**Hand-over after the visit to the farm-toy buyer**

The buyer sells 1:16 toy tractors and has nothing for them to pull. He wants a toy trailing plow with two bottoms, three wheels and two hand levers that really work, for children from four up. He expects to sell 50,000 a year.

**Use.** It is towed over floors and through damp sand.
- Raised for the road, the shares clear the floor by at least 5 mm. Lowered, both go at least 3 mm into the sand.
- The furrow side can be set by itself.
- Each lever has at least four settings, moves with no more than 10 N at the finger, and holds when a child presses on the frame with 10 N.
- The plow follows the tractor round corners.
- It survives a 50 N tug at the hitch when it is stuck.

**Fit.** His tractors have two kinds of drawbar, both about 25 mm above the floor. One has an upright 3 mm pin. The other has a 4 to 5 mm hole in a bar up to 3 mm thick. The plow must couple to either without loose parts.

**Limits.** It is packed in his standard carton, 240 x 130 x 100 mm inside, and weighs no more than 300 g. It must pass EN 71-1, so no sharp edges or points.

**Money.** Factory cost is to be 4 euros or less.

**Who makes it.** A metal-toy maker with a press shop and no foundry. The presses take sheet up to 1.5 mm thick, and nobody trims formed pieces by hand.

# The design

## What floor and sand ask of the lift

5 mm of clearance and 3 mm of depth make 8 mm of travel at the share points. Pivots with room for paint and sand will eat some of it, so I aim for about 8 mm clear and 5 mm deep.

Three loads count: the 50 N tug, for which I size the hitch at 70 N; 10 N pressed on the frame, plus a weight of 260 g (2.6 N); and 10 N at the finger.

## Choices weighed

| Question | Taken | Rejected, and why |
|---|---|---|
| Frame and levers | 1.5 mm pressed steel | Cast zinc yields at about 210 MPa against 355, so a lever needs 1.5 x √(355/210) = 1.95 mm for the same sideways strength. Castings are also bought in, which works against 4 euros. |
| Lift | Wheels on cranked axles | Wheels on sliding posts. The land wheel stands 39 mm outside its beam; with sand in it, at friction 0.3, a guide shorter than 2 x 0.3 x 39 = 23 mm jams, and the beam is 18.5 mm deep. |
| Holding a lever | Sprung wire in notches | A tight pivot. It must hold 12.6 N x 10 mm / 0.52 rad = 240 N·mm. On two faces of 2.6 mm mean radius at friction 0.2 that takes 230 N of clamping, through paint that wears. |
| Tail wheel | Lifted with the land wheel | Fixed height. The rear share sits halfway between tail and main wheels, so it gets half of their 13 mm, and it starts 9 mm up. It never reaches the sand. |
| Hubs | Two drawn 0.6 mm discs | Solid steel, 34 x 8 mm, is 57 g a wheel. Three take over half of the 300 g. |

## One lever lifts, the other levels

The land lever turns on the long beam. A rivet 11 mm from its pivot runs in a slotted arm on the land axle, so 30° of lever gives about 15° of axle. On a 40.3 mm crank the land wheel rises 10 mm.

The furrow lever has no fixed quadrant. Its quadrant is a link from the land axle to the furrow axle, so the furrow wheel follows the land lever, by nearly 5 mm. Moving the furrow lever through 80° shortens that link from 29.3 to 22.1 mm and lifts the furrow wheel alone by 11.5 mm.

An arm on the land axle works the tail bracket through two rods and a rocker, and lifts the tail wheel 16 mm. The rocker's foot is joggled 4.3 mm inward, which lets it and its rod pass the diagonal brace.

With both levers down, the share points are about 35 mm below the land axle and the tyres 43 mm: 8 mm clear. With both up, they go about 7 mm (front) and 5 mm (rear) below the wheels.

## A latch made of one wire

A 1.1 mm stainless spring wire crosses the quadrant's teeth, bows out in a loop and is clinched to the lever. I estimate 8.6 N/mm; fitted with 0.9 mm of squeeze it presses with about 8 N.

- **Finger.** On the land quadrant the wire climbs 0.6 mm up a 22° flank. At friction 0.2 that takes (8 + 0.6 x 8.6) x tan(22° + 11.3°) = 8.6 N, or 4 N at the tab, 102 mm out. The wire also rubs on the side of the lever's slot, which adds little here but much when everything is bone dry.
- **Holding.** 10 N on the middle of the frame, plus the weight, puts 240 / 47.6 = 5 N on the wire; at the tail end nearly 7 N.
- **Settings.** 5° steps give seven land notches, 16° steps six furrow ones. A stud in each lever meets the ends of a window, so the latch isn't the end stop.

## Coupling to both drawbars, and fitting the carton

The hitch is one strip with a 4.5 mm eye for the pin and a hook, 2.5 x 1.5 mm, lanced from the middle for the hole. The hook leans 10° back under the bar, so a pull draws it in. Beside the eye 3.3 mm of metal is left on each side: 70 / (2 x 3.3 x 1.5) = 7 MPa. The hook is weaker: a 50 N tug at the underside of a 3 mm bar, about 5 mm below the middle of the strip, bends it to 50 x 5 / (2.5 x 1.5² / 6) = 267 MPa, against 355. That carries the brief's tug, but the 70 N margin holds only for the eye: 70 N would take the hook to 373 MPa, and it would start to open.

Stretched out for towing, the plow is about 245 mm long, which is over the carton. So the hitch folds back under the frame and the tail wheel casters aside, which the corners need anyway. A wave washer brakes the hitch where it is put.

## Pieces and how they are made

At 50,000 a year dies pay for themselves. To hold the cost, frame, levers and arms share one thickness, the 1.5 mm that the presses can just take, both bottoms come from one tool, and main and tail hubs differ only in their bore.

| Pieces | Material | Process | What it asks of the shape |
|---|---|---|---|
| Beams, hitch, levers, furrow arm, tail bracket | S355 strip, 1.5 mm | Progressive dies | Inside bends of 2.3 mm, 1.75 mm in the tail bracket's curled sleeve; holes clear of bends |
| Furrow quadrant, lift crank, land arm | S355 strip, 1.5 mm | Pierced and blanked | Flat, round corners |
| Brace, cross members, rocker, drive and coulter arms | DC01, 1.5 mm | Pierced, blanked, bent where needed | Inside bends of 1.2 mm |
| Bottoms | DC01, 1.0 mm | Blanked to the developed outline, then formed | Square, blunt edges, since nothing is trimmed later |
| Hub discs; coulter discs | DC01, 0.6; 0.8 mm | Drawn and pierced; blanked | Sloping walls; blunt rims |
| Axles, tail spindle | S355 rod, 4 and 3.2 mm | Bent; ears and tips pinched after fitting | One bend radius per diameter |
| Coulter stems, tail rods | C10C, 3.2 and 1.6 mm | Cut and bent | Straight between bends |
| Rivets, studs | C10C | Cold headed | No undercuts |
| Latch springs | 301 stainless | Wire forming | Gentle radii |
| Tyres | Natural rubber | Compression moulded | Parting on the middle plane |

Red pieces are enamelled and the bottoms painted silver; coulter discs, their rivets and the land stop stud are zinc plated. The only bought part is the wave washer, DIN 137 M3.

## Closing the frame in the right order

1. Weld the rear cross member to the long beam. Fit its coulter, brace, tail bracket, rocker, rods and rear bottom.
2. Join land arm and lever to the land axle on the bench, pass the axle through the beam, rivet the lever's pivot and stake the drive arm.
3. Add washer, hitch and front cross member. Close with the short beam, then weld on the front bottom.
4. Fit the furrow lever with its quadrant and arms, then the furrow axle.
5. Enamel, and work the joints free.
6. Fit land stud, latches and wheels last, so no rubber meets the oven.

## Check against the brief

| Target | Verdict |
|---|---|
| Clear by 5 mm | Met: about 8 mm; I estimate 6 mm with all play taken up |
| 3 mm into sand | Met in reach with both levers up: about 7 and 5 mm. Whether 2.6 N of weight presses them in is to be tested in damp sand |
| Furrow side set by itself | Met: 11.5 mm |
| Four settings a lever | Met: seven and six |
| 10 N at the finger | Missed when bone dry: I estimate 17 N at the land tab, with the rubbing in the slot. Met at ordinary friction, about 4 to 5 N. Before release, the wire must rub less in the slot |
| Holds under 10 N | To be tested; tight at the tail end, where nearly 7 N meets the 8.6 N that frees the wire at friction 0.2. If it slips, the notches need steeper flanks |
| Corners | Met forwards at the tail wheel, which swings 47° one way, more the other. To be tested: room between the tractor and the levers, which reach about as far forward as the drawbar and must be shortened if they touch |
| 50 N tug | Met at eye and hook. Missed if a moldboard's tail is what catches: its leg twists at an estimated 30 N. Before release, both legs must be strengthened to take 50 N there, and the moldboards' 1 mm sheet checked at that load |
| Both drawbars | Met, without loose parts |
| Carton | Met: 218 x 114 x 90 mm, folded |
| 300 g | Met: 260 g |
| EN 71-1; damp sand | To be tested |
| 4 euros | Not costed, which must be done before release; shared thickness and tools serve it |

The two changes due before release aren't in the model yet: it still has the latch wire that rubs in the slot and the legs that twist.

Weak spots still open, to be put to the buyer:
- The latch is a detent, not a lock; a hard press clicks the plow down.
- The levers are slim. Pushed sideways, the land lever yields at about 355 x (7.2 x 1.5² / 6) / 81 = 12 N at the tab. If he wants them to stand more, both levers need a pressed rib.
- Backing up swings the tail tyre against the rear moldboard.
- Flipped up past upright with the land lever down, the hitch rests on a latch loop before it reaches its stop.
- On a drawbar as low as 21 mm, the hook starts to open at an estimated 60 N.

design.py (build123d, millimetres) builds the pieces and their assembly, and ends with product, the parts list, where each made piece names the folder of its shop programs. Its other words: bodies: what moves as one, the first standing still; joins: how the copies of a body hold; joints: a tree, each at 0 in the pose drawn; stops: copies that meet at the end of a range; loops: pins that close a linkage; plucks: bent aside at the tip; rolls: how it runs on the floor; order: each copy with the way it comes from, and how far; show: about six seconds of the product at work; along: threaded on before the wire is fixed; digs: goes into the ground; in_place: wound, tied or threaded where it sits; yearly: how many are made in a year; spec: the ratings, loads, sizes and flows of such a product. Part 1 of 2:

FILE: design.py
"""Pressed steel toy plow with two bottoms, two lift levers and a castering tail wheel."""

from math import asin, atan2, cos, degrees, pi, radians, sin, tan

from build123d import *


# Stock
T = 1.5  # sheet of frame, levers and arms
BOTTOM_T, HUB_T, DISC_T = 1, 0.6, 0.8
BEND_R, HARD_R = 1.2, 2.3  # inside the bends of soft sheet, and of half-hard strip
AXLE, ROD, BORE_PLAY = 4, 3.2, 0.3  # main axles; tail spindle and coulter stems; their play in a hole
BEARING, TAIL_BEARING, ROD_BEND = AXLE + BORE_PLAY, ROD + BORE_PLAY, 1.25  # rods are bent to 1.25 diameters
WIRE, WIRE_HOLE = 1.6, 1.9  # tail rods
PLAY = 0.3  # between painted sheets that turn on each other
LAYER = T + PLAY

# Rivets
HEAD_D, HEAD_H, HEAD_RIM = 7, 1.3, 0.4
FRAME_SHANK, PIVOT_SHANK, SHOULDER = 3, 2.5, 3.5
FRAME_HOLE, PIVOT_HOLE, SHOULDER_HOLE = FRAME_SHANK + 0.15, PIVOT_SHANK + 0.1, SHOULDER + 0.2
TUBE_WALL, BORE_DEPTH, CLINCH = 0.5, 0.6, 0.7
COULTER_HEAD_D = 6
SINK_D = 3.8  # countersink of a flush tail

# Frame. Side-view points are (forward, up) from the land axle; y runs across from the short beam's outer face
SPACING, STAGGER = 25.5, 33  # from the front bottom to the rear one
BEAM_TOP, BEAM_LOW, BELLY = 14, 4, -4.5
TAIL_END, TAIL_TOP, TAIL_LOW = -74.5, 6, -8
LEG_REAR, LEG_FRONT = -24, -14.5
LAND_AXLE, FURROW_AXLE = Vector(0, 0), Vector(12, -0.5)
NOSE_RIVET, NOSE_SLOPE, WEB = Vector(53.5, 6), -22, 7.5
RIVET_STAGGER = 5  # of the far nose rivet, so that the cross member can't turn
BRACE_RIVETS, BRACE_KNEE, BRACE_FOLD = (Vector(-18, -3), Vector(-38, 9)), -33, -7
REAR_MEMBER_X, REAR_MEMBER_H = -7, 9
TENON_Z, TENON_W, TENON_STOCK = 8, 4, 1.2  # of the rear cross member, staked in the short beam
HITCH_PIVOT, HITCH_HOLE, HITCH_DROOP = Vector(71, -12.5), 3.1, 30
HITCH_REACH, HITCH_EYE, HITCH_END_R = 40, 4.5, 5.5  # the eye takes the drawbar pin of a 1:16 tractor
HOOK_X, HOOK_W, HOOK_DROP, HOOK_RAKE = 30, 2.5, 8, 10  # the hook drops through a drawbar hole of 3.2 to 5 mm and leans back under it
WASHER_BORE, WASHER_D, WASHER_T, WASHER_GAP = 3.2, 7, 0.5, 0.7  # DIN 137 M3 on the hitch's far tab

# Bottoms and coulters
SEAM = Vector(-5, -1.5, -23)  # front end of the step between share and moldboard
SKEW, SHARE_SLOPE, MOLDBOARD_R = 40, 53, 28
SOLE_Z, LIP, LIP_END, LIP_W = -0.6, (-21, -9), -2, (7, 9.2)  # foot behind the share
STEM_TOP, STEM_OFFSET = Vector(20.5, 19), 10
COULTER, COULTER_D = Vector(14, -22), 22

# Wheels
WHEEL = Vector(37, -16)
FURROW_WHEEL_Y, LAND_WHEEL_Y = -32.5, 66
TYRE_D, TYRE_W, TAIL_TYRE_D, TAIL_TYRE_W, RIB = 54, 10, 45, 8.5, 0.35
HUB_D, BOSS_H, RIM_H = 34, 4, 2.8
STRETCH = 0.4  # a tyre's seat is so much smaller than its hub
HUB_HOLE, HUB_HOLE_R, HUB_HOLES = 3.6, 11.3, 3
END_PLAY, TIP, TIP_GROWTH = 0.4, 3, 0.5
PINCH, SPREAD = 0.5, 1.3  # how deep an ear is bitten from a rod, and how much wider than the rod ears and tips stand
KEY, STAKE, BOSS_R = (5.2, 2.5), (6.2, 2.1), 4.5  # upright flats on the land axle, in and beside its arms; the arms' ends
PEEN_STOCK, PEEN_D, PEEN_H = 1.2, 5.5, 0.7  # the land axle's end, spread over the lift crank

# Levers, quadrants and latches
LEVER_W, ARM_R, TAB = 7.2, 4, 11
LEVER_ROOT_W = 10.4  # round the rivets
LAND_PIVOT, LAND_ANGLE, LAND_LENGTH = Vector(-3, 10.5), 12.5, 102
LAND_ROOT, LAND_PITCH, LAND_STEPS = 47, 5, 6
LAND_PIN = Vector(11, 0)  # drives the slotted arm
CRANK_PIN, LINK_LENGTH, LINK_ANGLE = Vector(-8.5, 8.5), 24, 13.5
FURROW_ANGLE, FURROW_LENGTH = 18, 98
FURROW_ROOT, FURROW_PITCH, FURROW_STEPS = 19, 16, 5
FURROW_PIN = Vector(5.3, 3.1)  # drives the furrow arm, well off dead centre
FURROW_KNEE, FORK_MOUTH = Vector(0, 13), 3  # of the furrow arm
FLANK, NOTCH_R, LAND_TOOTH_R, FURROW_TOOTH_R = 22, 0.75, 2.5, 3.3
STOP_D, STOP_STEM, STUD_EDGE, STUD_TAIL = 4, 8.5, 0.3, 0.9
LAND_STOP, FURROW_STOP = Vector(37.5, -2.5), Vector(11.5, 5)
LAND_STOP_SHANK, FURROW_STOP_SHANK = 2.5, 3
LATCH_WIRE, LATCH_R, PAWL_TRAVEL = 1.1, 2.2, 0.95
LOOP_START, LOOP_END, LOOP_TOP, LOOP_LEAN = 9.5, 20.5, 11.5, 20
ANCHOR, ANCHOR_R = 25.5, 1.5  # the latch's tail is clinched in a hole of its own

# Tail linkage
DRIVE_EYE = Vector(7, 26)
ROCKER_PIVOT, ROCKER_ANGLE, ROCKER_TOP, ROCKER_FOOT = Vector(-43.5, 20.5), 78, 16, 11
JOGGLE = 4.3  # of the rocker's foot and of the rods' ends
TAIL_PIVOT, RAKE, TAIL_EYE = Vector(-67.5, -3.5), 4, Vector(-2.5, 13)
SLEEVE_X, SLEEVE_LOW, SLEEVE_TOP = -11, -6, 15
TRAIL, TAIL_DROP, TAIL_OFFSET, SWIVEL = 29.5, 12, 10, 47


def polar(length, angle):
    return Vector(length, 0).rotate(Axis.Z, angle)


def heading(v):
    return degrees(atan2(v.Y, v.X))


def xy(v):
    return v.X, v.Y


# Places that follow from the sizes
FAR_NOSE_RIVET = NOSE_RIVET - polar(RIVET_STAGGER, NOSE_SLOPE)
FURROW_PIVOT = CRANK_PIN + polar(LINK_LENGTH, LINK_ANGLE)
FURROW_EYE = FURROW_PIVOT + FURROW_PIN.rotate(Axis.Z, FURROW_ANGLE)
LAND_EYE = LAND_PIVOT + LAND_PIN.rotate(Axis.Z, LAND_ANGLE)
LAND_SWING, FURROW_SWING = LAND_PITCH * LAND_STEPS, FURROW_PITCH * FURROW_STEPS
LAND_PAWL, FURROW_PAWL = LAND_ROOT + LATCH_WIRE / 2, FURROW_ROOT + LATCH_WIRE / 2
UPPER_EYE = ROCKER_PIVOT + polar(ROCKER_TOP, ROCKER_ANGLE)
LOWER_EYE = ROCKER_PIVOT - polar(ROCKER_FOOT, ROCKER_ANGLE)
BRACKET_EYE = TAIL_PIVOT + TAIL_EYE.rotate(Axis.Z, RAKE)
FURROW_THROW, LAND_THROW = WHEEL - FURROW_AXLE, WHEEL - LAND_AXLE
NEAR_FLANGE, FAR_FLANGE = 1.5 * T, SPACING - T / 2  # middles of the sheets that lie inside the beams
FURROW_ARM_Y = -1.5  # far faces of the moving sheets
FURROW_LEVER_Y, QUADRANT_Y = FURROW_ARM_Y - LAYER, FURROW_ARM_Y - 2 * LAYER
LAND_LEVER_Y, LAND_ARM_Y = SPACING + T + LAYER, SPACING + T + 2 * LAYER
ROCKER_Y = SPACING - PLAY
DRIVE_ARM_Y = ROCKER_Y - JOGGLE
HITCH_W = SPACING - T - WASHER_GAP
SLEEVE_Z, SLEEVE_H = T + TAIL_BEARING / 2, SLEEVE_TOP - SLEEVE_LOW
STUB = BOSS_H + END_PLAY  # from a wheel's middle to what keeps it on

# Centre lines of the bent rods
FURROW_AXLE_PATH = [(0, SPACING + T + 3, 0), (0, -6, 0), (FURROW_THROW.length, FURROW_WHEEL_Y + 9, 0), (FURROW_THROW.length, FURROW_WHEEL_Y - STUB - TIP, 0)]
LAND_AXLE_PATH = [(0, FURROW_LEVER_Y - T - PEEN_STOCK, 0), (0, LAND_ARM_Y + 5, 0), (LAND_THROW.length, LAND_WHEEL_Y - 9, 0), (LAND_THROW.length, LAND_WHEEL_Y + STUB + TIP, 0)]
SPINDLE_PATH = [(0, 0, SLEEVE_H + LAYER + 1), (0, 0, -4.7), (-TRAIL, 0, -TAIL_DROP), (-TRAIL, -TAIL_OFFSET - STUB - TIP, -TAIL_DROP)]
STEM_PATH = [(0, 0, 0), (0, -24, 0), (STEM_OFFSET, -34, 0), (STEM_OFFSET, -44, 0)]
UPPER_SPAN, LOWER_SPAN = (DRIVE_EYE - UPPER_EYE).length, (LOWER_EYE - BRACKET_EYE).length
UPPER_ROD_PATH = [(-4.5, 0, -JOGGLE), (0, 0, -JOGGLE), (0, 0, 0), (UPPER_SPAN / 2, -1.5, 0), (UPPER_SPAN, 0, 0), (UPPER_SPAN, 0, JOGGLE), (UPPER_SPAN + 5, 0, JOGGLE)]
UPPER_ROD_RADII = [WIRE, WIRE, 200, WIRE, WIRE]
LOWER_ROD_PATH = [(-5, 0, -JOGGLE), (0, 0, -JOGGLE), (0, 0, 0), (LOWER_SPAN, 0, 0), (LOWER_SPAN, 0, JOGGLE), (LOWER_SPAN + 6.5, 0, JOGGLE)]
LOOP_FLANK = [(LOOP_END + z * tan(radians(LOOP_LEAN)), 0, z) for z in (LOOP_TOP, -1.9)]
LATCH_PATH = [(-5.5, 0, 4.3), (0, 0, 6.3), (0, 0, -2.7), (LOOP_START, 0, -0.5), (LOOP_START, 0, LOOP_TOP), *LOOP_FLANK, (ANCHOR, 0, -1.9), (ANCHOR, 0, 2.6), (ANCHOR - 2.7, 0, 2.1)]
LATCH_RADII = [LATCH_R, LATCH_R, LATCH_R, 7, 5, LATCH_R, LATCH_R, ANCHOR_R]


def curve(points, radii, close=False):
    """Straight lines through the points, with an arc at each corner."""
    p = [Vector(q) for q in points]
    p = [p[-1], *p, p[0]] if close else p
    arcs, ends = [], []
    for before, corner, after, r in zip(p, p[1:], p[2:], radii if isinstance(radii, list) else [radii] * len(p)):
        a, b = (corner - before).normalized(), (after - corner).normalized()
        setback = r * tan(radians(a.get_angle(b)) / 2)
        ends += [corner - a * setback, corner + b * setback]
        arcs += [Edge.make_tangent_arc(ends[-2], a, ends[-1])] if r else []
    ends = ends[-1:] + ends[:-1] if close else [p[0], *ends, p[-1]]
    return Wire.combine([Edge.make_line(a, b) for a, b in zip(ends[::2], ends[1::2])] + arcs, tol=1e-6)[0]


def face(wire):
    flat = Face(wire)
    return flat if flat.normal_at().Z > 0 else -flat


def rounded(*corners, r=1):
    """A face through corners (x, y), or (x, y, radius) where the radius isn't r."""
    return face(curve([c[:2] for c in corners], [c[2] if len(c) > 2 else r for c in corners], close=True))


def mirrored(half):
    return [*half, *[(x, -y, r) for x, y, r in reversed(half)]]


def folded(*points, t=T, radius=BEND_R + T / 2):
    """The section of a sheet that is bent along this centre line."""
    left, right = (face(curve(points, radius).offset_2d(t / 2, side=way)) for way in (Side.LEFT, Side.RIGHT))
    return left + right


def hole(d, *places):
    with Locations(*places):
        Circle(d / 2, mode=Mode.SUBTRACT)


def teeth(root, first, pitch, steps, tip_r, about=Vector()):
    """Corners of a toothed arc, rising from its first notch to its last."""
    corners = []
    low = root - NOTCH_R * (1 / cos(radians(FLANK)) - 1)
    high = low * cos(radians(FLANK)) / cos(radians(FLANK + pitch / 2))
    for k in range(steps + 1):
        corners += [(*xy(about + polar(high, first + (k - 0.5) * pitch)), tip_r), (*xy(about + polar(low, first + k * pitch)), NOTCH_R)]
    return corners


def make_rod(path, d, radius=None):
    with BuildPart() as rod:
        with BuildSketch(Plane(path[0], z_dir=Vector(path[1]) - Vector(path[0]))):
            Circle(d / 2)
        sweep(path=curve(path, radius or ROD_BEND * d))
    return rod.part


# Frame

NOSE = [(23, 1, 20), (32, BEAM_LOW, 20), (45.5, BEAM_LOW, 4), (70.5, -18, 3), (76, -13.5, 3), (66.5, -0.5, 20), (63.5, 8, 2), (49, BEAM_TOP, 15)]
BOTTOM_SEAT = Pos(SEAM) * Rot(0, 0, SKEW)


def leg(x):
    """Corners down a leg's rear edge and up its throat."""
    z = SEAM.Z + SOLE_Z + T + HARD_R
    return [(x + LEG_REAR, z, 0), (x + LEG_FRONT, z, 0), (x + LEG_FRONT, -5, 10)]


def make_foot():
    """The end of a leg: bent out to a sole, and down to a lip that lies under the share's step and takes two spot welds."""
    z, radius = SEAM.Z + SOLE_Z, HARD_R + T / 2
    knee = Vector(SOLE_Z / tan(radians(SHARE_SLOPE)) + (T + BOTTOM_T) / 2 / sin(radians(SHARE_SLOPE)), SOLE_Z)
    lip = [(BOTTOM_SEAT * Pos(x, knee.X + 2)).position for x in LIP]
    top = radius * tan(radians(SHARE_SLOPE / 2))
    with BuildPart() as foot:
        with BuildSketch(Plane.YZ.offset(LEG_REAR)):
            add(folded((T / 2, z + T + HARD_R), (T / 2, z), (-2.5, z), radius=radius))
        extrude(amount=LEG_FRONT - LEG_REAR)
        with BuildSketch(Plane.XY.offset(z)):
            Polygon((LEG_FRONT, -2.5), (LEG_REAR, -2.5), xy(lip[0]), xy(lip[1]), align=None)
        extrude(amount=T / 2, both=True)
        with BuildSketch(Plane(BOTTOM_SEAT * Plane.YZ.offset(LIP[0]).location)):
            add(folded(knee + Vector(2, 0), knee, knee - polar(top + 2, SHARE_SLOPE), radius=radius))
        extrude(amount=LIP[1] - LIP[0])
        with BuildSketch(Plane(BOTTOM_SEAT * Pos(0, *xy(knee)) * Rot(SHARE_SLOPE, 0, 0) * Pos(0, -top))):
            add(rounded((LIP[0], -1, 0), (LIP[0], -LIP_W[0]), (LIP_END, -LIP_W[1]), (LIP_END, -0.5), (LIP[1], -0.5, 0), (LIP[1], -1, 0)))
        extrude(amount=T / 2, both=True)
    return foot.part


def make_short_beam():
    with BuildPart() as beam:
        with BuildSketch(Plane.XZ):
            add(rounded(*leg(0), (-7, 3, 3), (-3, BELLY, 3), (14, BELLY, 8), *NOSE, (-7, BEAM_TOP, 18), (LEG_REAR, 0, 16)))
            hole(BEARING, LAND_AXLE, FURROW_AXLE)
            hole(FRAME_HOLE, NOSE_RIVET, BRACE_RIVETS[0])
            hole(HITCH_HOLE, HITCH_PIVOT)
            with Locations((REAR_MEMBER_X, TENON_Z)):
                SlotOverall(TENON_W + 1.2, T + 0.1, rotation=90, mode=Mode.SUBTRACT)
        extrude(amount=-T)
        add(make_foot())
    return beam.part


def make_long_beam():
    """It carries the land quadrant, the rocker's ear and the tail."""
    low, high = (LAND_PIVOT + LAND_STOP.rotate(Axis.Z, a) for a in (LAND_ANGLE, LAND_ANGLE + LAND_SWING))
    spoke, sill = 48, low.Y - STOP_D / 2  # the window's edges stop the lever's stud
    edge = high + polar(STOP_D / 2, spoke + 90)
    x, z = xy(ROCKER_PIVOT)
    with BuildPart() as beam:
        with BuildSketch(Plane.XZ):
            add(rounded(*leg(-STAGGER), (-38, BEAM_LOW + 1, 12), (-6, BEAM_LOW + 1, 3), (-4, BELLY, 3), (14, BELLY, 8), *NOSE[:-1], (50, BEAM_TOP, 5), (46, BEAM_TOP),
                        *teeth(LAND_ROOT, LAND_ANGLE, LAND_PITCH, LAND_STEPS, LAND_TOOTH_R, LAND_PIVOT), (*xy(LAND_PIVOT + polar(49.5, 46)), 1.5), (-3, BEAM_TOP, 3),
                        (x + ARM_R, BEAM_TOP), (x + ARM_R, z + ARM_R, 3.9), (x - ARM_R, z + ARM_R, 3.9), (x - ARM_R, TAIL_TOP, 3),
                        (TAIL_END, TAIL_TOP, 2), (TAIL_END, TAIL_LOW, 2), (LEG_REAR - STAGGER, TAIL_LOW, 2)))
            add(rounded(xy(edge - polar((edge.Y - sill) / sin(radians(spoke)), spoke)), (41, sill), (38.5, 27, 40), (*xy(edge + polar(5, spoke)), 1.5)), mode=Mode.SUBTRACT)
            hole(BEARING, LAND_AXLE, FURROW_AXLE)
            hole(FRAME_HOLE, FAR_NOSE_RIVET, BRACE_RIVETS[1])
            hole(HITCH_HOLE, HITCH_PIVOT)
            hole(PIVOT_HOLE, LAND_PIVOT)
            hole(SHOULDER_HOLE, ROCKER_PIVOT, TAIL_PIVOT)
        extrude(amount=-T)
        add(Pos(-STAGGER, 0) * make_foot())
    return beam.part


def make_brace():
    with BuildPart() as brace:
        with BuildSketch():
            add(folded((-55, FAR_FLANGE), (BRACE_KNEE, FAR_FLANGE), (BRACE_FOLD, NEAR_FLANGE), (-12.5, NEAR_FLANGE)))
        extrude(amount=20, both=True)
        with BuildSketch(Plane.XZ):
            add(rounded((-53.5, 3), (-47, -3.5), (-38, 5, 10), (-31, 5, 0), (-15, 3, 0), (0, 3, 0), (0, 12, 0), (-15, 12, 0), (-31, BEAM_TOP, 0), (-42, BEAM_TOP, 10)))
            hole(FRAME_HOLE, BRACE_RIVETS[1])
        extrude(amount=-SPACING, mode=Mode.INTERSECT)
        with BuildSketch(Plane.XZ.offset(-T)):
            add(rounded((-12.5, 3, 0), (-12.5, 12, 0), (-24, 1.5, 10), (-24, -7.5, 2), (-14, -7.5, 2)))
            hole(FRAME_HOLE, BRACE_RIVETS[0])
        extrude(amount=-T)
    return brace.part


def make_front_cross_member():
    with BuildPart() as member:
        with BuildSketch():
            add(folded((-5 - RIVET_STAGGER, FAR_FLANGE), (WEB, FAR_FLANGE), (WEB, NEAR_FLANGE), (-5, NEAR_FLANGE)))
        extrude(amount=4.5, both=True)
        with Locations(Pos(0, NEAR_FLANGE) * Rot(90, 0, 0), Pos(-RIVET_STAGGER, FAR_FLANGE) * Rot(90, 0, 0)):
            Cylinder(FRAME_HOLE / 2, T, mode=Mode.SUBTRACT)
    return member.part


def make_rear_cross_member(staked=True):
    """Its flange is welded to the long beam; its tenon sets the short beam in place."""
    z = TENON_Z - BEAM_TOP
    with BuildPart() as member:
        with BuildSketch():
            add(folded((-11, FAR_FLANGE), (0, FAR_FLANGE), (0, T)))
        extrude(amount=-REAR_MEMBER_H)
        with Locations((0, T, z)):
            Box(T, T + TENON_STOCK * (not staked), TENON_W, align=(Align.CENTER, Align.MAX, Align.CENTER))
        if staked:
            with Locations((0, 0, z)):
                Box(2 * T, TENON_STOCK / 2, TENON_W, align=(Align.CENTER, Align.MAX, Align.CENTER))
        with Locations(Pos(0, (SPACING + T) / 2, -REAR_MEMBER_H / 2) * Rot(0, 90, 0)):
            Cylinder(1.25, T, mode=Mode.SUBTRACT)  # for the die's pilot
    return member.part


def make_hitch():
    """Two tabs turn in the noses of the beams, and the shoulders beside them rub on beam and wave washer. Tongue and hook."""
    shoulder, tab, end = HITCH_W / 2, 1.2, HITCH_REACH + HITCH_END_R
    relief = [(tab, shoulder + 3, 0.75), (tab, shoulder - 1.1, 0.7), (tab + T, shoulder - 1.1, 0.7), (tab + T, shoulder, 0.3)]
    half = [(-tab, shoulder - 6, 3), (-tab - 2 * T, shoulder - 3, 2), (-tab - 2 * T, shoulder, 0.75), *[(-x, y, r) for x, y, r in reversed(relief)], *relief, (8, shoulder, 4), (end, 4.5, 5)]
    root, w = HOOK_X + 3, HOOK_W / 2
    window = [(root - HOOK_DROP - 3.5, w + T, 2), (root + 1, w + T, 0.7), (root + 1, w, 0.7), (root, w, 0)]
    with BuildPart() as hitch:
        with BuildSketch():
            add(rounded(*mirrored(half)))
            add(rounded(*mirrored(window)), mode=Mode.SUBTRACT)
            hole(HITCH_EYE, (HITCH_REACH, 0))
        extrude(amount=T / 2, both=True)
        with BuildSketch(Plane.XZ):
            add(folded((root, 0), (HOOK_X, 0), Vector(HOOK_X, 0) + polar(HOOK_DROP, -90 - HOOK_RAKE), radius=HARD_R + T / 2))
        extrude(amount=w, both=True)
        fillet(hitch.faces().sort_by(Axis.Z)[0].edges().sort_by(SortBy.LENGTH)[:2], 1)
    return hitch.part


def make_wave_washer():
    """Drawn flat; its waves press in a gap of 0.5 to 0.9, so the hitch stays where it is put."""
    with BuildPart() as washer:
        with BuildSketch():
            Circle(WASHER_D / 2)
            hole(WASHER_BORE, (0, 0))
        extrude(amount=WASHER_T)
    return washer.part


# Bottoms and coulters


def bottom_section():
    """Centre line of flat share, step and curved moldboard, with its radii."""
    foot = -polar(1.1, SHARE_SLOPE)
    step = foot + polar(1.8, SHARE_SLOPE + 22)
    crown = step + polar(10, SHARE_SLOPE)
    return [-polar(22, SHARE_SLOPE), foot, step, crown, crown + polar(20, SHARE_SLOPE + 33)], [1.6, 1.6, MOLDBOARD_R]

def make_bottom():
    """It is blanked to its outline and then formed, so its edges are square; point and heel are rounded, since it is a toy."""
    with BuildSketch(Plane.XZ) as outline:
        with BuildLine():
            Spline((-6, 15), (-18, 20.5), (-32, 22.5), (-47, 21.5), (-54, 19), (-55.5, 14.5), (-51.5, 10), (-43, 7), (-27.5, 2))
            Polyline((-27.5, 2), (-30, -6), (-5.5, -8.5))
            ThreePointArc((-5.5, -8.5), (1.5, -9.5), (8.5, -12))
            Line((8.5, -12), (11.5, -10))
            ThreePointArc((11.5, -10), (5, -5.5), (-1, 0))
            ThreePointArc((-1, 0), (-4.5, 7), (-6, 15))
        make_face()
        fillet(outline.vertices().filter_by(lambda v: v.Y < -5 and abs(v.X) > 8 or v.Y > 14), 1.2)
    section = curve(*bottom_section()).offset_2d(BOTTOM_T / 2, side=Side.LEFT, closed=False)
    back = Shell.extrude(Plane.YZ.offset(-70) * section, (100, 0, 0)) & extrude(outline.sketch, 20, both=True)
    with BuildPart() as bottom:
        add(Solid.thicken(Shell(back.faces()), BOTTOM_T))
    return bottom.part

def make_coulter_stem():
    return make_rod(STEM_PATH, ROD)


def make_coulter_arm():
    reach = STEM_TOP.X + STEM_OFFSET - COULTER.X + 3
    with BuildPart() as arm:
        with BuildSketch():
            add(rounded((-ARM_R, -ARM_R - 0.3, 3.6), (reach, -2), (reach, 6), (-ARM_R, ARM_R - 0.4, 3.8)))
            hole(SHOULDER_HOLE, (0, 0))
        extrude(amount=T)
    return arm.part


def make_coulter_disc():
    """Its rim is left blunt, since it is a toy."""
    with BuildPart() as disc:
        with BuildSketch():
            Circle(COULTER_D / 2)
            hole(PIVOT_HOLE, (0, 0))
        extrude(amount=DISC_T)
    return disc.part


# Axles and wheels


def ears(d, *places):
    """Pairs of ears pinched from a rod that runs along y."""
    with Locations(*places):
        with GridLocations(d, 0, 2, 1):
            Box(2 * PINCH, T, d, mode=Mode.SUBTRACT)
        Box(d + SPREAD, T, 0.8)


def key_section(width, thickness, turn):
    """A flat of the land axle, seen from a piece that is turned so far from level."""
    return RectangleRounded(width, thickness, 0.6, rotation=90 - turn, mode=Mode.PRIVATE)


def make_axle(path, d, way, places=(), lean=0):
    """A bent rod whose tip is pinched to a round-cornered spade outside the wheel; ears stand inside the wheel and at the given places."""
    x, tip, z = path[-1]
    width, length = d + SPREAD, TIP + TIP_GROWTH
    with BuildPart() as axle:
        add(make_rod(path, d))
        with Locations((x, tip - way * TIP / 2, z)):
            Box(d + 1, TIP, d + 1, mode=Mode.SUBTRACT)
        with BuildSketch(Pos(x, tip - way * TIP, z) * Rot(0, lean, 0)):
            add(rounded((-width / 2, 0, 0), (width / 2, 0, 0), (width / 2, way * length), (-width / 2, way * length)))
        extrude(amount=round(pi * d * d / 4 * TIP / (width * length), 1) / 2, both=True)
        ears(d, (x, tip - way * (TIP + 2 * STUB + T / 2), z), *places)
    return axle.part


def make_furrow_axle():
    return make_axle(FURROW_AXLE_PATH, AXLE, -1, [(0, FAR_FLANGE - PLAY), (0, LAND_LEVER_Y - T / 2)], heading(FURROW_THROW))


def make_land_axle():
    """Each arm is pressed on a flat, and staked by pinching the flat wider beside it; the stakes next to the beams also set the end play."""
    outside = Plane.XZ.offset(T - FURROW_LEVER_Y)
    with BuildPart() as axle:
        add(make_axle(LAND_AXLE_PATH, AXLE, 1, lean=heading(LAND_THROW)))
        for y, far, near in ((LAND_ARM_Y, T, LAYER), (DRIVE_ARM_Y, T, T), (FURROW_LEVER_Y, -FURROW_LEVER_Y - PLAY, 0)):
            for start, length, size in ((y + far, far + T + near, STAKE), (y, T, KEY)):
                with BuildSketch(Plane.XZ.offset(-start)):
                    Circle(AXLE)
                extrude(amount=length, mode=Mode.SUBTRACT)
                with BuildSketch(Plane.XZ.offset(-start)):
                    add(key_section(*size, heading(LAND_THROW)))
                extrude(amount=length)
        split(bisect_by=outside, keep=Keep.BOTTOM)
        with BuildSketch(outside):
            Circle(PEEN_D / 2)
        extrude(amount=PEEN_H)
        fillet(axle.edges().sort_by(Axis.Y)[0], 0.5)
    return axle.part


def make_tail_spindle():
    """The sleeve lies between two pairs of ears, clear of the bend."""
    with BuildPart() as spindle:
        add(make_axle(SPINDLE_PATH, ROD, -1, [Pos(0, 0, z) * Rot(90, 0, 0) for z in (-T / 2, SLEEVE_H + PLAY + T / 2)]))
        fillet(spindle.edges().sort_by(Axis.Z)[-1], 0.9)
    return spindle.part


def hub_section(bore):
    """Centre line of boss, web and rim, with its radii."""
    boss, web, rim = (h - HUB_T / 2 for h in (BOSS_H, HUB_T, RIM_H))
    return [(bore / 2, boss), (7.4, boss), (8.6, web), (14.2, web), (15.2, rim), (HUB_D / 2, rim)], 1.2


def make_hub_disc(bore=BEARING):
    points, radius = hub_section(bore)
    with BuildPart() as disc:
        with BuildSketch(Plane.XZ):
            add(folded(*points, t=HUB_T, radius=radius))
        revolve(axis=Axis.Z)
        with PolarLocations(HUB_HOLE_R, HUB_HOLES):
            Hole(HUB_HOLE / 2)
    return disc.part


def make_tail_hub_disc():
    return make_hub_disc(TAIL_BEARING)


def make_tyre(d=TYRE_D, width=TYRE_W):
    """It is stretched over the rims of two hub discs, and its bead lies between them."""
    r, rim, bead, w = d / 2, (HUB_D - STRETCH) / 2, RIM_H - HUB_T, width / 2
    crown = 0.75 * w
    half = [(14.8, 0.4, 0.3), (15.6, bead, 1), (rim, bead, 0), (rim, RIM_H + 0.6, 0.5), (rim + 1.2, w, 1.2), (r - RIB, w, crown), (r - RIB, 0.9, 0), (r, 0.7, 0.2)]
    with BuildPart() as tyre:
        with BuildSketch(Plane.XZ):
            add(rounded(*mirrored(half)))
            ribs = [Vector(r - RIB - crown, w - crown) + polar(crown + 0.15, a) for a in (25, 50, 75)]
            hole(0.8, *ribs, *[(p.X, -p.Y) for p in ribs])
        revolve(axis=Axis.Z)
    return tyre.part


def make_tail_tyre():
    return make_tyre(TAIL_TYRE_D, TAIL_TYRE_W)


# Levers and what they drive


def make_lever(length, pawl, stop, shank, pivot_hole, pin):
    """A strip with a finger tab, and lobes for drive pin and stop stud. The end of the short slot stops the pawl before the latch takes a set."""
    flat, root, lobe = length - T - HARD_R, LEVER_ROOT_W / 2, shank / 2 + 1.7
    half = [(-root, root, 5), (pin.X + 3, root, 10), (pin.X + 10, LEVER_W / 2, 10), (flat, LEVER_W / 2, 0)]
    with BuildPart() as lever:
        with BuildSketch() as blank:
            add(rounded(*mirrored(half)))
            for place, r in ((pin, ARM_R), (stop, lobe)):
                with Locations(Pos(place) * Rot(0, 0, heading(-place))):
                    Circle(r)
            fillet(blank.vertices().filter_by(lambda v: min(abs(v.distance_to(pin) - ARM_R), abs(v.distance_to(stop) - lobe)) < 0.001), 1.5)
            with Locations((pawl + LATCH_WIRE / 2 + PAWL_TRAVEL, 0)):
                SlotOverall(4, T, align=(Align.MAX, Align.CENTER), mode=Mode.SUBTRACT)
            with Locations((pawl + (LOOP_START + LOOP_END) / 2, 0)):
                SlotOverall(LOOP_END - LOOP_START + 4.6, 2, mode=Mode.SUBTRACT)
            hole(T, (pawl + ANCHOR - (T - LATCH_WIRE) / 2, 0))
            hole(pivot_hole, (0, 0))
            hole(shank + 0.1, stop)
        extrude(amount=T)
        with BuildSketch(Plane.XZ):
            add(folded((flat, T / 2), (length, T / 2), (length, TAB), radius=HARD_R + T / 2))
        extrude(amount=LEVER_W / 2, both=True)
        fillet(lever.edges().filter_by(Axis.X).group_by(Axis.Z)[-1], 2.5)
        with Locations((*xy(pin), T)):
            CounterSinkHole(PIVOT_HOLE / 2, SINK_D / 2, counter_sink_angle=90)
    return lever.part


def make_land_lever():
    return make_lever(LAND_LENGTH, LAND_PAWL, LAND_STOP, LAND_STOP_SHANK, SHOULDER_HOLE, LAND_PIN)


def make_furrow_lever():
    with BuildPart() as lever:
        add(make_lever(FURROW_LENGTH, FURROW_PAWL, FURROW_STOP, FURROW_STOP_SHANK, PIVOT_HOLE, FURROW_PIN))
        with Locations(Rot(180, 0, 0)):
            CounterSinkHole(PIVOT_HOLE / 2, SINK_D / 2, depth=T, counter_sink_angle=90)
    return lever.part


def make_furrow_quadrant():
    """It is also the link from the lift crank to the furrow lever."""
    first, spoke = FURROW_ANGLE - LINK_ANGLE, 40
    low, high = (FURROW_STOP.rotate(Axis.Z, a) for a in (first, first + FURROW_SWING))
    sill, edge = low.Y - STOP_D / 2, high + polar(STOP_D / 2, spoke + 90)  # the window's edges stop the lever's stud
    arc = teeth(FURROW_ROOT, first, FURROW_PITCH, FURROW_STEPS, FURROW_TOOTH_R)
    shelf = (Vector(arc[0][:2]) + Vector(arc[1][:2])) / 2
    with BuildPart() as quadrant:
        with BuildSketch():
            add(rounded((-LINK_LENGTH - 12, -4.2, 4.1), (22, -4.2), (22, shelf.Y), xy(shelf), *arc[1:], (*xy(polar(20.8, 95)), 4)))
            add(rounded(xy(edge - polar((edge.Y - sill) / sin(radians(spoke)), spoke)), (14.6, sill), (10.3, 14.2, 11), (*xy(edge + polar(2.2, spoke)), 3)), mode=Mode.SUBTRACT)
            hole(SHOULDER_HOLE, (0, 0), (-LINK_LENGTH, 0))
        extrude(amount=T)
    return quadrant.part


def make_latch_spring():
    """Finger over the quadrant's face, pawl across its teeth, a loop through the lever's long slot, and a tail clinched round the web beyond it."""
    return make_rod(LATCH_PATH, LATCH_WIRE, LATCH_RADII)


def keyhole(eye):
    """It passes the round axle, and sits on an upright flat when the arm points to its eye."""
    hole(AXLE + 0.1, (0, 0))
    add(key_section(*KEY, heading(eye)), mode=Mode.SUBTRACT)


def make_arm(eye, d):
    """A flat arm that is staked on the land axle."""
    with BuildPart() as arm:
        with BuildSketch():
            add(rounded(*mirrored([(-BOSS_R, BOSS_R + 0.1, 4.4), (eye.length + ARM_R, ARM_R - 0.1, 3.7)])))
            keyhole(eye)
            hole(d, (eye.length, 0))
        extrude(amount=T)
    return arm.part


def make_lift_crank():
    return make_arm(CRANK_PIN, PIVOT_HOLE)


def make_drive_arm():
    return make_arm(DRIVE_EYE, WIRE_HOLE)


def make_land_arm():
    """Slotted for the land lever's rivet, and waisted to pass the head of its pivot."""
    inner, outer = LAND_EYE.length - 0.5, (LAND_PIVOT + LAND_PIN.rotate(Axis.Z, LAND_ANGLE + LAND_SWING)).length + 0.5
    with BuildPart() as arm:
        with BuildSketch():
            add(rounded((-BOSS_R, -BOSS_R, 4.3), (outer + 3.6, -ARM_R, 3.6), (outer + 3.6, 3.6, 3.6), (13.5, 3.6, 3), (9.5, 0.8, 4), (3.5, BOSS_R, 4), (-BOSS_R, BOSS_R, 4.3)))
            keyhole(LAND_EYE)
            SlotCenterPoint(((inner + outer) / 2, 0), (outer, 0), SHOULDER_HOLE, mode=Mode.SUBTRACT)
        extrude(amount=T)
    return arm.part


def make_furrow_arm(closed=True):
    """Its tongue runs along the axle's crank, and ends in a fork whose prongs are crimped round it."""
    (_, knee, _), (throw, heel, _) = FURROW_AXLE_PATH[1:3]
    slope = degrees(atan2(knee - heel, throw))
    eye = (FURROW_EYE - FURROW_AXLE).rotate(Axis.Z, -heading(FURROW_THROW))
    root = Vector(7.5, T / 2)
    corner = root + polar(10, slope)
    rod = (Vector(0, FURROW_ARM_Y - knee) - root).dot(polar(1, slope + 90))
    fork = Plane((corner.X, 0, corner.Y), x_dir=(-sin(radians(slope)), 0, cos(radians(slope))), z_dir=(cos(radians(slope)), 0, sin(radians(slope))))
    slot, mouth, tip = (AXLE, FORK_MOUTH, ARM_R - 0.8) if closed else (BEARING, BEARING, ARM_R)
    with BuildPart() as arm:
        with BuildSketch(Plane.XZ):
            add(folded((0, T / 2), root, corner, corner + polar(3.5, slope + 90), radius=HARD_R + T / 2))
        extrude(amount=ARM_R, both=True)
        with BuildSketch(fork):
            add(rounded(*mirrored([(3.5, ARM_R, 0), (rod + 0.5, ARM_R, 3 * closed), (rod + 3.2, tip, 0.6), (rod + 3.2, mouth / 2, 0.6), (rod, mouth / 2, 0)])))
            hole(slot, (rod, 0))
        extrude(amount=T / 2, both=True)
        with BuildSketch():
            add(folded((0, 0), FURROW_KNEE, eye, t=2 * ARM_R, radius=12))
            with Locations((0, 0), eye):
                Circle(ARM_R)
        extrude(amount=T)
        fillet(arm.edges().filter_by(Axis.Z).sort_by_distance((ARM_R, ARM_R, 0))[0], 2.4)
        Cylinder((AXLE + 0.1) / 2, 2 * T, mode=Mode.SUBTRACT)
        with Locations(eye):
            Cylinder(SHOULDER_HOLE / 2, 2 * T, mode=Mode.SUBTRACT)
    return arm.part


# Tail linkage


def make_rocker():
    """Its foot is joggled out to pass the brace."""
    top, foot = ROCKER_TOP + ARM_R, -ROCKER_FOOT - 3.5
    with BuildPart() as rocker:
        with BuildSketch(Plane.XZ):
            add(folded((top, T / 2), (-4.8, T / 2), (-6.3, T / 2 + JOGGLE), (foot, T / 2 + JOGGLE)))
        extrude(amount=ARM_R, both=True)
        with BuildSketch():
            add(rounded((foot, -ARM_R, 3.5), (top, -ARM_R, 3.9), (top, ARM_R, 3.9), (foot, ARM_R, 3.5)))
            hole(PIVOT_HOLE, (0, 0))
            hole(WIRE_HOLE, (ROCKER_TOP, 0), (-ROCKER_FOOT, 0))
        extrude(amount=T + JOGGLE, mode=Mode.INTERSECT)
    return rocker.part


def make_tail_bracket():
    x, z = xy(TAIL_EYE)
    with BuildPart() as bracket:
        with BuildSketch():
            add(rounded((SLEEVE_X, SLEEVE_LOW, 0), (-7, SLEEVE_LOW, 5), (4.4, -4, 3.9), (4.4, 4.3, 3.9), (-7, 4.7, 1.5), (-7, z - 3.2), (x + 3.2, z - 3.2, 3), (x + 3.2, z + 3.2, 3),
                        (-6, z + 3.2, 2), (-8, SLEEVE_TOP, 2), (SLEEVE_X, SLEEVE_TOP, 0)))
            hole(PIVOT_HOLE, (0, 0))
            hole(WIRE_HOLE, TAIL_EYE)
        extrude(amount=T)
        revolve(bracket.faces().sort_by(Axis.X)[0], Axis((SLEEVE_X, 0, SLEEVE_Z), (0, 1, 0)), 290)  # the sleeve
    return bracket.part


def make_upper_rod():
    return make_rod(UPPER_ROD_PATH, WIRE, UPPER_ROD_RADII)


def make_lower_rod():
    return make_rod(LOWER_ROD_PATH, WIRE, WIRE)


# Rivets and stop studs, as set


def make_rivet(shank, shoulder, grip, flush=False, head=HEAD_D):
    """A domed, semi-tubular rivet. Its tail is rolled over, or spread flush in a countersink."""
    r, bore, s = shank / 2, shank / 2 - TUBE_WALL, shoulder / 2
    stem = [(head / 2, HEAD_RIM), (head / 2, 0), (s, 0), *([(s, -LAYER), (r, -LAYER)] if s > r else [])]
    with BuildPart() as rivet:
        with BuildSketch(Plane.XZ):
            with BuildLine():
                TangentArc((0, HEAD_H), stem[0], tangent=(1, 0))
                if flush:
                    Polyline(*stem, (r, SINK_D / 2 - r - grip), (SINK_D / 2, -grip), (bore + 0.4, -grip), (bore, 0.4 - grip))
                else:
                    Polyline(*stem, (r, -grip), (r + CLINCH, -grip))
                    ThreePointArc((r + CLINCH, -grip), (r + 0.2, -grip - 0.55), (bore, -grip))
                Polyline((bore, 0.4 * flush - grip), (bore, BORE_DEPTH - grip), (0, BORE_DEPTH + 0.3 - grip), (0, HEAD_H))
            make_face()
        revolve(axis=Axis.Z)
    return rivet.part


def make_frame_rivet():
    return make_rivet(FRAME_SHANK, FRAME_SHANK, 2 * T)


def make_pivot_rivet():
    return make_rivet(PIVOT_SHANK, SHOULDER, LAYER + T)


def make_coulter_rivet():
    return make_rivet(PIVOT_SHANK, SHOULDER, LAYER + DISC_T, head=COULTER_HEAD_D)


def make_flush_rivet():
    return make_rivet(PIVOT_SHANK, SHOULDER, LAYER + T, flush=True)


def make_stop_stud(shank, height):
    """It is solid, and is riveted into a lever."""
    up = (Align.CENTER, Align.CENTER, Align.MIN)
    with BuildPart() as stud:
        Cylinder(STOP_D / 2, LAYER, align=up)
        with Locations((0, 0, -T - STUD_TAIL)):
            Cylinder(shank / 2, STUD_TAIL + T + height, align=up)
            Cylinder((shank + SPREAD) / 2, STUD_TAIL, align=up)
        chamfer(stud.edges().sort_by(Axis.Z)[-1], STUD_EDGE)
        fillet(stud.edges().sort_by(Axis.Z)[0], 0.5)
    return stud.part


def make_land_stop_stud():
    return make_stop_stud(LAND_STOP_SHANK, STOP_STEM)


def make_furrow_stop_stud():
    return make_stop_stud(FURROW_STOP_SHANK, LAYER)


# The frame stands a little nose down on its three wheels


def side(point, y, angle=0):
    """In the frame: a piece drawn in side view, its back at y and its thickness toward the furrow side."""
    return Pos(point.X, y, point.Y) * Rot(90, 0, 0) * Rot(0, 0, angle)


FLIP = Rot(180, 0, 0)
BRACKET = side(TAIL_PIVOT, ROCKER_Y, RAKE)
SPINDLE = BRACKET * Pos(SLEEVE_X, SLEEVE_LOW, SLEEVE_Z) * Rot(-90, 0, 0) * Rot(0, 0, SWIVEL)
TAIL_WHEEL = SPINDLE * Pos(-TRAIL, -TAIL_OFFSET, -TAIL_DROP) * Rot(90, 0, 0) * Rot(0, 0, 70)
WHEELS = side(WHEEL, FURROW_WHEEL_Y, 105), side(WHEEL, LAND_WHEEL_Y), TAIL_WHEEL
WHEELBASE = WHEEL - Vector(TAIL_WHEEL.position.X, TAIL_WHEEL.position.Z)
PITCH = heading(WHEELBASE) - degrees(asin((TYRE_D - TAIL_TYRE_D) / 2 / WHEELBASE.length))
STANCE = Pos(0, 0, TYRE_D / 2 - WHEEL.rotate(Axis.Z, -PITCH).Y) * Rot(0, PITCH, 0)
ROWS = STANCE, STANCE * Pos(-STAGGER, SPACING)  # front and rear bottom


def at(point, y):
    return list((STANCE * side(point, y)).position)


LAND_LEVER = STANCE * side(LAND_PIVOT, LAND_LEVER_Y, LAND_ANGLE)
FURROW_LEVER = STANCE * side(FURROW_PIVOT, FURROW_LEVER_Y, FURROW_ANGLE)
HITCH = Pos(at(HITCH_PIVOT, T + HITCH_W / 2)) * Rot(0, 180 - HITCH_DROOP, 0)
ROD_Y = ROCKER_Y - (T + JOGGLE) / 2

if __name__ == "__main__":
    bottom, stem, arm, disc = make_bottom(), make_coulter_stem(), make_coulter_arm(), make_coulter_disc()
    hub, tail_hub, tyre, latch = make_hub_disc(), make_tail_hub_disc(), make_tyre(), make_latch_spring()
    frame_rivet, pivot_rivet, flush_rivet, coulter_rivet = make_frame_rivet(), make_pivot_rivet(), make_flush_rivet(), make_coulter_rivet()
    assembly = Compound(children=[
        STANCE * Pos(0, SPACING) * make_long_beam(),  # Long beam-1
        STANCE * make_short_beam(),  # Short beam-1
        STANCE * make_brace(),  # Brace-1
        STANCE * Pos(NOSE_RIVET.X, 0, NOSE_RIVET.Y) * Rot(0, -NOSE_SLOPE, 0) * make_front_cross_member(),  # Front cross member-1
        STANCE * Pos(REAR_MEMBER_X, 0, BEAM_TOP) * make_rear_cross_member(),  # Rear cross member-1

        HITCH * make_hitch(),  # Hitch-1
        STANCE * side(HITCH_PIVOT, SPACING - (WASHER_GAP - WASHER_T) / 2) * make_wave_washer(),  # Wave washer-1
        *[row * BOTTOM_SEAT * bottom for row in ROWS],  # Bottom
        *[row * side(STEM_TOP, T + ROD / 2) * stem for row in ROWS],  # Coulter stem
        *[row * side(COULTER, T) * arm for row in ROWS],  # Coulter arm
        *[row * side(COULTER, LAYER + DISC_T) * disc for row in ROWS],  # Coulter disc
        *[row * side(COULTER, 0) * coulter_rivet for row in ROWS],  # Coulter rivet
        STANCE * Pos(FURROW_AXLE.X, 0, FURROW_AXLE.Y) * Rot(0, -heading(FURROW_THROW), 0) * make_furrow_axle(),  # Furrow axle-1

        STANCE * Rot(0, -heading(LAND_THROW), 0) * make_land_axle(),  # Land axle-1
        STANCE * SPINDLE * make_tail_spindle(),  # Tail spindle-1
        *[STANCE * wheel * half * hub for wheel in WHEELS[:2] for half in (Pos(), FLIP)],  # Hub disc
        *[STANCE * TAIL_WHEEL * half * tail_hub for half in (Pos(), FLIP)],  # Tail hub disc
        *[STANCE * wheel * tyre for wheel in WHEELS[:2]],  # Tyre
        STANCE * TAIL_WHEEL * make_tail_tyre(),  # Tail tyre-1
        LAND_LEVER * make_land_lever(),  # Land lever-1
        FURROW_LEVER * make_furrow_lever(),  # Furrow lever-1
        LAND_LEVER * Pos(LAND_PAWL, 0) * latch,  # Latch spring-1
        FURROW_LEVER * Pos(FURROW_PAWL, 0) * latch,  # Latch spring-2
        LAND_LEVER * Pos(*xy(LAND_STOP), T) * make_land_stop_stud(),  # Land stop stud-1
        FURROW_LEVER * Pos(*xy(FURROW_STOP), T) * make_furrow_stop_stud(),  # Furrow stop stud-1
        STANCE * side(FURROW_PIVOT, QUADRANT_Y, LINK_ANGLE) * make_furrow_quadrant(),  # Furrow quadrant-1
        STANCE * side(FURROW_AXLE, FURROW_ARM_Y, heading(FURROW_THROW)) * make_furrow_arm(),  # Furrow arm-1
        STANCE * side(LAND_AXLE, FURROW_LEVER_Y, heading(CRANK_PIN)) * make_lift_crank(),  # Lift crank-1
        STANCE * side(LAND_AXLE, LAND_ARM_Y, heading(LAND_EYE)) * make_land_arm(),  # Land arm-1
        STANCE * side(LAND_AXLE, DRIVE_ARM_Y, heading(DRIVE_EYE)) * make_drive_arm(),  # Drive arm-1
        STANCE * side(ROCKER_PIVOT, ROCKER_Y, ROCKER_ANGLE) * make_rocker(),  # Rocker-1
        STANCE * BRACKET * make_tail_bracket(),  # Tail bracket-1
        STANCE * side(UPPER_EYE, ROD_Y, heading(DRIVE_EYE - UPPER_EYE)) * make_upper_rod(),  # Upper rod-1
        STANCE * side(BRACKET_EYE, ROD_Y, heading(LOWER_EYE - BRACKET_EYE)) * make_lower_rod(),  # Lower rod-1
        *[STANCE * side(p, 0) * frame_rivet for p in (NOSE_RIVET, BRACE_RIVETS[0])],  # Frame rivet
        *[STANCE * side(p, SPACING + T) * FLIP * frame_rivet for p in (FAR_NOSE_RIVET, BRACE_RIVETS[1])],  # Frame rivet
        LAND_LEVER * FLIP * pivot_rivet,  # Pivot rivet-1
        *[STANCE * side(p, SPACING + T) * FLIP * pivot_rivet for p in (ROCKER_PIVOT, TAIL_PIVOT)],  # Pivot rivet
        STANCE * side(CRANK_PIN, QUADRANT_Y - T) * pivot_rivet,  # Pivot rivet-4
        STANCE * side(LAND_EYE, LAND_ARM_Y) * FLIP * flush_rivet,  # Flush rivet-1
        STANCE * side(FURROW_PIVOT, QUADRANT_Y - T) * flush_rivet,  # Flush rivet-2
        STANCE * side(FURROW_EYE, FURROW_ARM_Y) * FLIP * flush_rivet,  # Flush rivet-3
    ])

RED, ACROSS, NEAR, FAR = "#cf2f35 paint", [0, -1, 0], [0, -1, 0], [0, 1, 0]


def made(name, material="steel DC01", finish=RED, **more):
    return {name: {"folder": name.lower().replace(" ", "_"), "material": material, "finish": finish, **more}}


def hinge(body, on, point, y, **more):
    return {"name": body, "type": "hinge", "on": on, "moves": body, "at": at(point, y), "axis": ACROSS, **more}


def swivel(body, on, place, **more):
    plane = Plane(STANCE * place)
    return {"name": body, "type": "hinge", "on": on, "moves": body, "at": list(plane.origin), "axis": list(plane.z_dir), **more}


def put(way, *copies, travel=30):
    return {"put": list(copies), "from": way, "travel": travel}


def coulter_steps(n):
    return [put(FAR, f"Coulter stem-{n}"), put(NEAR, f"Coulter arm-{n}"), put(FAR, f"Coulter disc-{n}"), put(NEAR, f"Coulter rivet-{n}")]


def wheel_steps(name, way, inner, outer, tyre):
    return [{"group": name, "steps": [{"put": [inner]}, put(way, outer), put(way, tyre)]}, put(way, "@" + name)]


TAIL_STUB = list(Plane(STANCE * TAIL_WHEEL).z_dir)
CASTER_RANGE, HITCH_RANGE = [-208.5, 0.5], [-40.5 - HITCH_DROOP, 289 - HITCH_DROOP]
WIRE_STEEL = "cold-heading steel C10C"
STRONG_STEEL = "structural steel S355"  # half-hard strip and bright drawn rod
product = {
    "name": "Toy two-bottom plow",
    "yearly": 50000,
    "pieces": {k: v for entry in [
        *map(made, ["Brace", "Front cross member", "Coulter arm", "Hub disc", "Tail hub disc", "Drive arm", "Rocker"]),
        made("Rear cross member", set=True),
        *[made(name, STRONG_STEEL) for name in ("Long beam", "Short beam", "Hitch", "Land lever", "Furrow lever", "Furrow quadrant", "Lift crank", "Land arm", "Tail bracket")],
        *[made(name, STRONG_STEEL, set=True) for name in ("Furrow arm", "Furrow axle", "Land axle", "Tail spindle")],
        made("Coulter stem", WIRE_STEEL),
        *[made(name, WIRE_STEEL, set=True) for name in ("Upper rod", "Lower rod", "Frame rivet", "Pivot rivet", "Flush rivet", "Furrow stop stud")],
        *[made(name, WIRE_STEEL, "zinc steel", set=True) for name in ("Coulter rivet", "Land stop stud")],
        made("Bottom", finish="#c6c7c4 paint"),
        made("Coulter disc", finish="zinc steel"),
        made("Latch spring", "stainless spring steel 301", "stainless steel", flexible=True, set=True),
        {"Wave washer": {"bought": "DIN137 M3"}},
        *[made(name, "rubber NR", "black rubber") for name in ("Tyre", "Tail tyre")],
    ] for k, v in entry.items()},
    "bodies": {
        "frame": ["Long beam-1"],
        "land lever": ["Land lever-1", "Latch spring-1", "Land stop stud-1", "Flush rivet-1"],
        "land axle": ["Land axle-1", "Land arm-1", "Drive arm-1", "Lift crank-1", "Pivot rivet-4"],
        "quadrant": ["Furrow quadrant-1"],
        "furrow lever": ["Furrow lever-1", "Latch spring-2", "Furrow stop stud-1", "Flush rivet-2", "Flush rivet-3"],
        "furrow axle": ["Furrow axle-1", "Furrow arm-1"],
        "upper rod": ["Upper rod-1"],
        "rocker": ["Rocker-1", "Pivot rivet-2"],
        "lower rod": ["Lower rod-1"],
        "tail bracket": ["Tail bracket-1", "Pivot rivet-3"],
        "caster": ["Tail spindle-1"],
        "furrow wheel": ["Hub disc-1", "Hub disc-2", "Tyre-1"],
        "land wheel": ["Hub disc-3", "Hub disc-4", "Tyre-2"],
        "tail wheel": ["Tail hub disc-1", "Tail hub disc-2", "Tail tyre-1"],
        "front coulter": ["Coulter disc-1", "Coulter rivet-1"],
        "rear coulter": ["Coulter disc-2", "Coulter rivet-2"],
        "hitch": ["Hitch-1"],
    },
    "joins": [
        # Spot and projection welds
        *[[a, b, "weld"] for n, beam in ((1, "Short beam-1"), (2, "Long beam-1"))
          for a, b in ((f"Bottom-{n}", beam), (f"Coulter stem-{n}", beam), (f"Coulter arm-{n}", f"Coulter stem-{n}"))],
        ["Rear cross member-1", "Long beam-1", "weld"],
        *[[f"{disc}-{n}", f"{disc}-{n + 1}", "weld"] for disc, n in (("Hub disc", 1), ("Hub disc", 3), ("Tail hub disc", 1))],
        # Formed after fitting
        *[["Land axle-1", arm, "stake"] for arm in ("Land arm-1", "Drive arm-1", "Lift crank-1")],
        ["Furrow arm-1", "Furrow axle-1", "crimp"],
        ["Rear cross member-1", "Short beam-1", "stake"],
        ["Latch spring-1", "Land lever-1", "stake"], ["Latch spring-2", "Furrow lever-1", "stake"],
        *[[rivet, sheet, "stake"] for rivet, sheet in (
            ("Frame rivet-1", "Front cross member-1"), ("Frame rivet-2", "Brace-1"), ("Frame rivet-3", "Front cross member-1"), ("Frame rivet-4", "Brace-1"),
            ("Pivot rivet-1", "Long beam-1"), ("Pivot rivet-2", "Rocker-1"), ("Pivot rivet-3", "Tail bracket-1"), ("Pivot rivet-4", "Lift crank-1"),
            ("Flush rivet-1", "Land lever-1"), ("Flush rivet-2", "Furrow lever-1"), ("Flush rivet-3", "Furrow lever-1"),
            ("Coulter rivet-1", "Coulter disc-1"), ("Coulter rivet-2", "Coulter disc-2"), ("Land stop stud-1", "Land lever-1"), ("Furrow stop stud-1", "Furrow lever-1"))],
    ],
    "joints": [
        hinge("land lever", "frame", LAND_PIVOT, LAND_LEVER_Y, range=[0, LAND_SWING], after={"furrow lever": 0}, holds_by=["Latch spring-1", "Long beam-1"]),
        hinge("land axle", "frame", LAND_AXLE, SPACING),
        hinge("quadrant", "land axle", CRANK_PIN, QUADRANT_Y),
        hinge("furrow lever", "quadrant", FURROW_PIVOT, QUADRANT_Y, range=[0, FURROW_SWING], after={"land lever": 0}, holds_by=["Latch spring-2", "Furrow quadrant-1"]),
        hinge("furrow axle", "frame", FURROW_AXLE, 0),
        hinge("upper rod", "land axle", DRIVE_EYE, DRIVE_ARM_Y),
        hinge("rocker", "frame", ROCKER_PIVOT, SPACING),
        hinge("lower rod", "rocker", LOWER_EYE, DRIVE_ARM_Y),
        hinge("tail bracket", "frame", TAIL_PIVOT, SPACING),
        swivel("caster", "tail bracket", SPINDLE, range=CASTER_RANGE),
        swivel("furrow wheel", "furrow axle", WHEELS[0]),
        swivel("land wheel", "land axle", WHEELS[1]),
        swivel("tail wheel", "caster", TAIL_WHEEL),
        hinge("front coulter", "frame", COULTER, T),
        hinge("rear coulter", "frame", COULTER - Vector(STAGGER, 0), SPACING + T),
        hinge("hitch", "frame", HITCH_PIVOT, T, range=HITCH_RANGE, holds_by=["Wave washer-1", "Hitch-1"], lifted=True),
    ],
    "loops": [
        {"between": ["land axle", "land lever"], "type": "slot", "at": at(LAND_EYE, LAND_LEVER_Y), "axis": ACROSS, "along": list(Vector(at(LAND_EYE, 0)) - Vector(at(LAND_AXLE, 0)))},
        {"between": ["furrow lever", "furrow axle"], "at": at(FURROW_EYE, FURROW_LEVER_Y), "axis": ACROSS},
        {"between": ["upper rod", "rocker"], "at": at(UPPER_EYE, ROCKER_Y), "axis": ACROSS},
        {"between": ["lower rod", "tail bracket"], "at": at(BRACKET_EYE, ROCKER_Y), "axis": ACROSS},
    ],
    "stops": [
        *[{"joint": "land lever", "at": a, "between": ["Land stop stud-1", "Long beam-1"]} for a in (0, LAND_SWING)],
        *[{"joint": "furrow lever", "at": a, "between": ["Furrow stop stud-1", "Furrow quadrant-1"]} for a in (0, FURROW_SWING)],
        {"joint": "caster", "at": CASTER_RANGE[0], "between": ["Tail spindle-1", "Long beam-1"]},
        {"joint": "caster", "at": CASTER_RANGE[1], "between": ["Tail tyre-1", "Bottom-2"]},
        *[{"joint": "hitch", "at": a, "between": ["Hitch-1", "Front cross member-1"]} for a in HITCH_RANGE],
    ],
    "plucks": [["Latch spring-1", "Long beam-1"], ["Latch spring-2", "Furrow quadrant-1"]],  # each pawl is sprung into a notch, and clicks over the teeth
    "rolls": {"along": [1, 0, 0], "wheels": [["furrow wheel", "Tyre-1"], ["land wheel", "Tyre-2"]]},  # the tail wheel casters into line and rolls too
    "spec": {"size": [220, 115, 90], "grams": 260, "use": "toy", "loads": [{"on": "Hitch-1", "newtons": 70, "way": list(Plane(HITCH).x_dir)}]},  # the drawbar pulls along the tongue
    "digs": ["Bottom-1", "Bottom-2", "Coulter disc-1", "Coulter disc-2"],
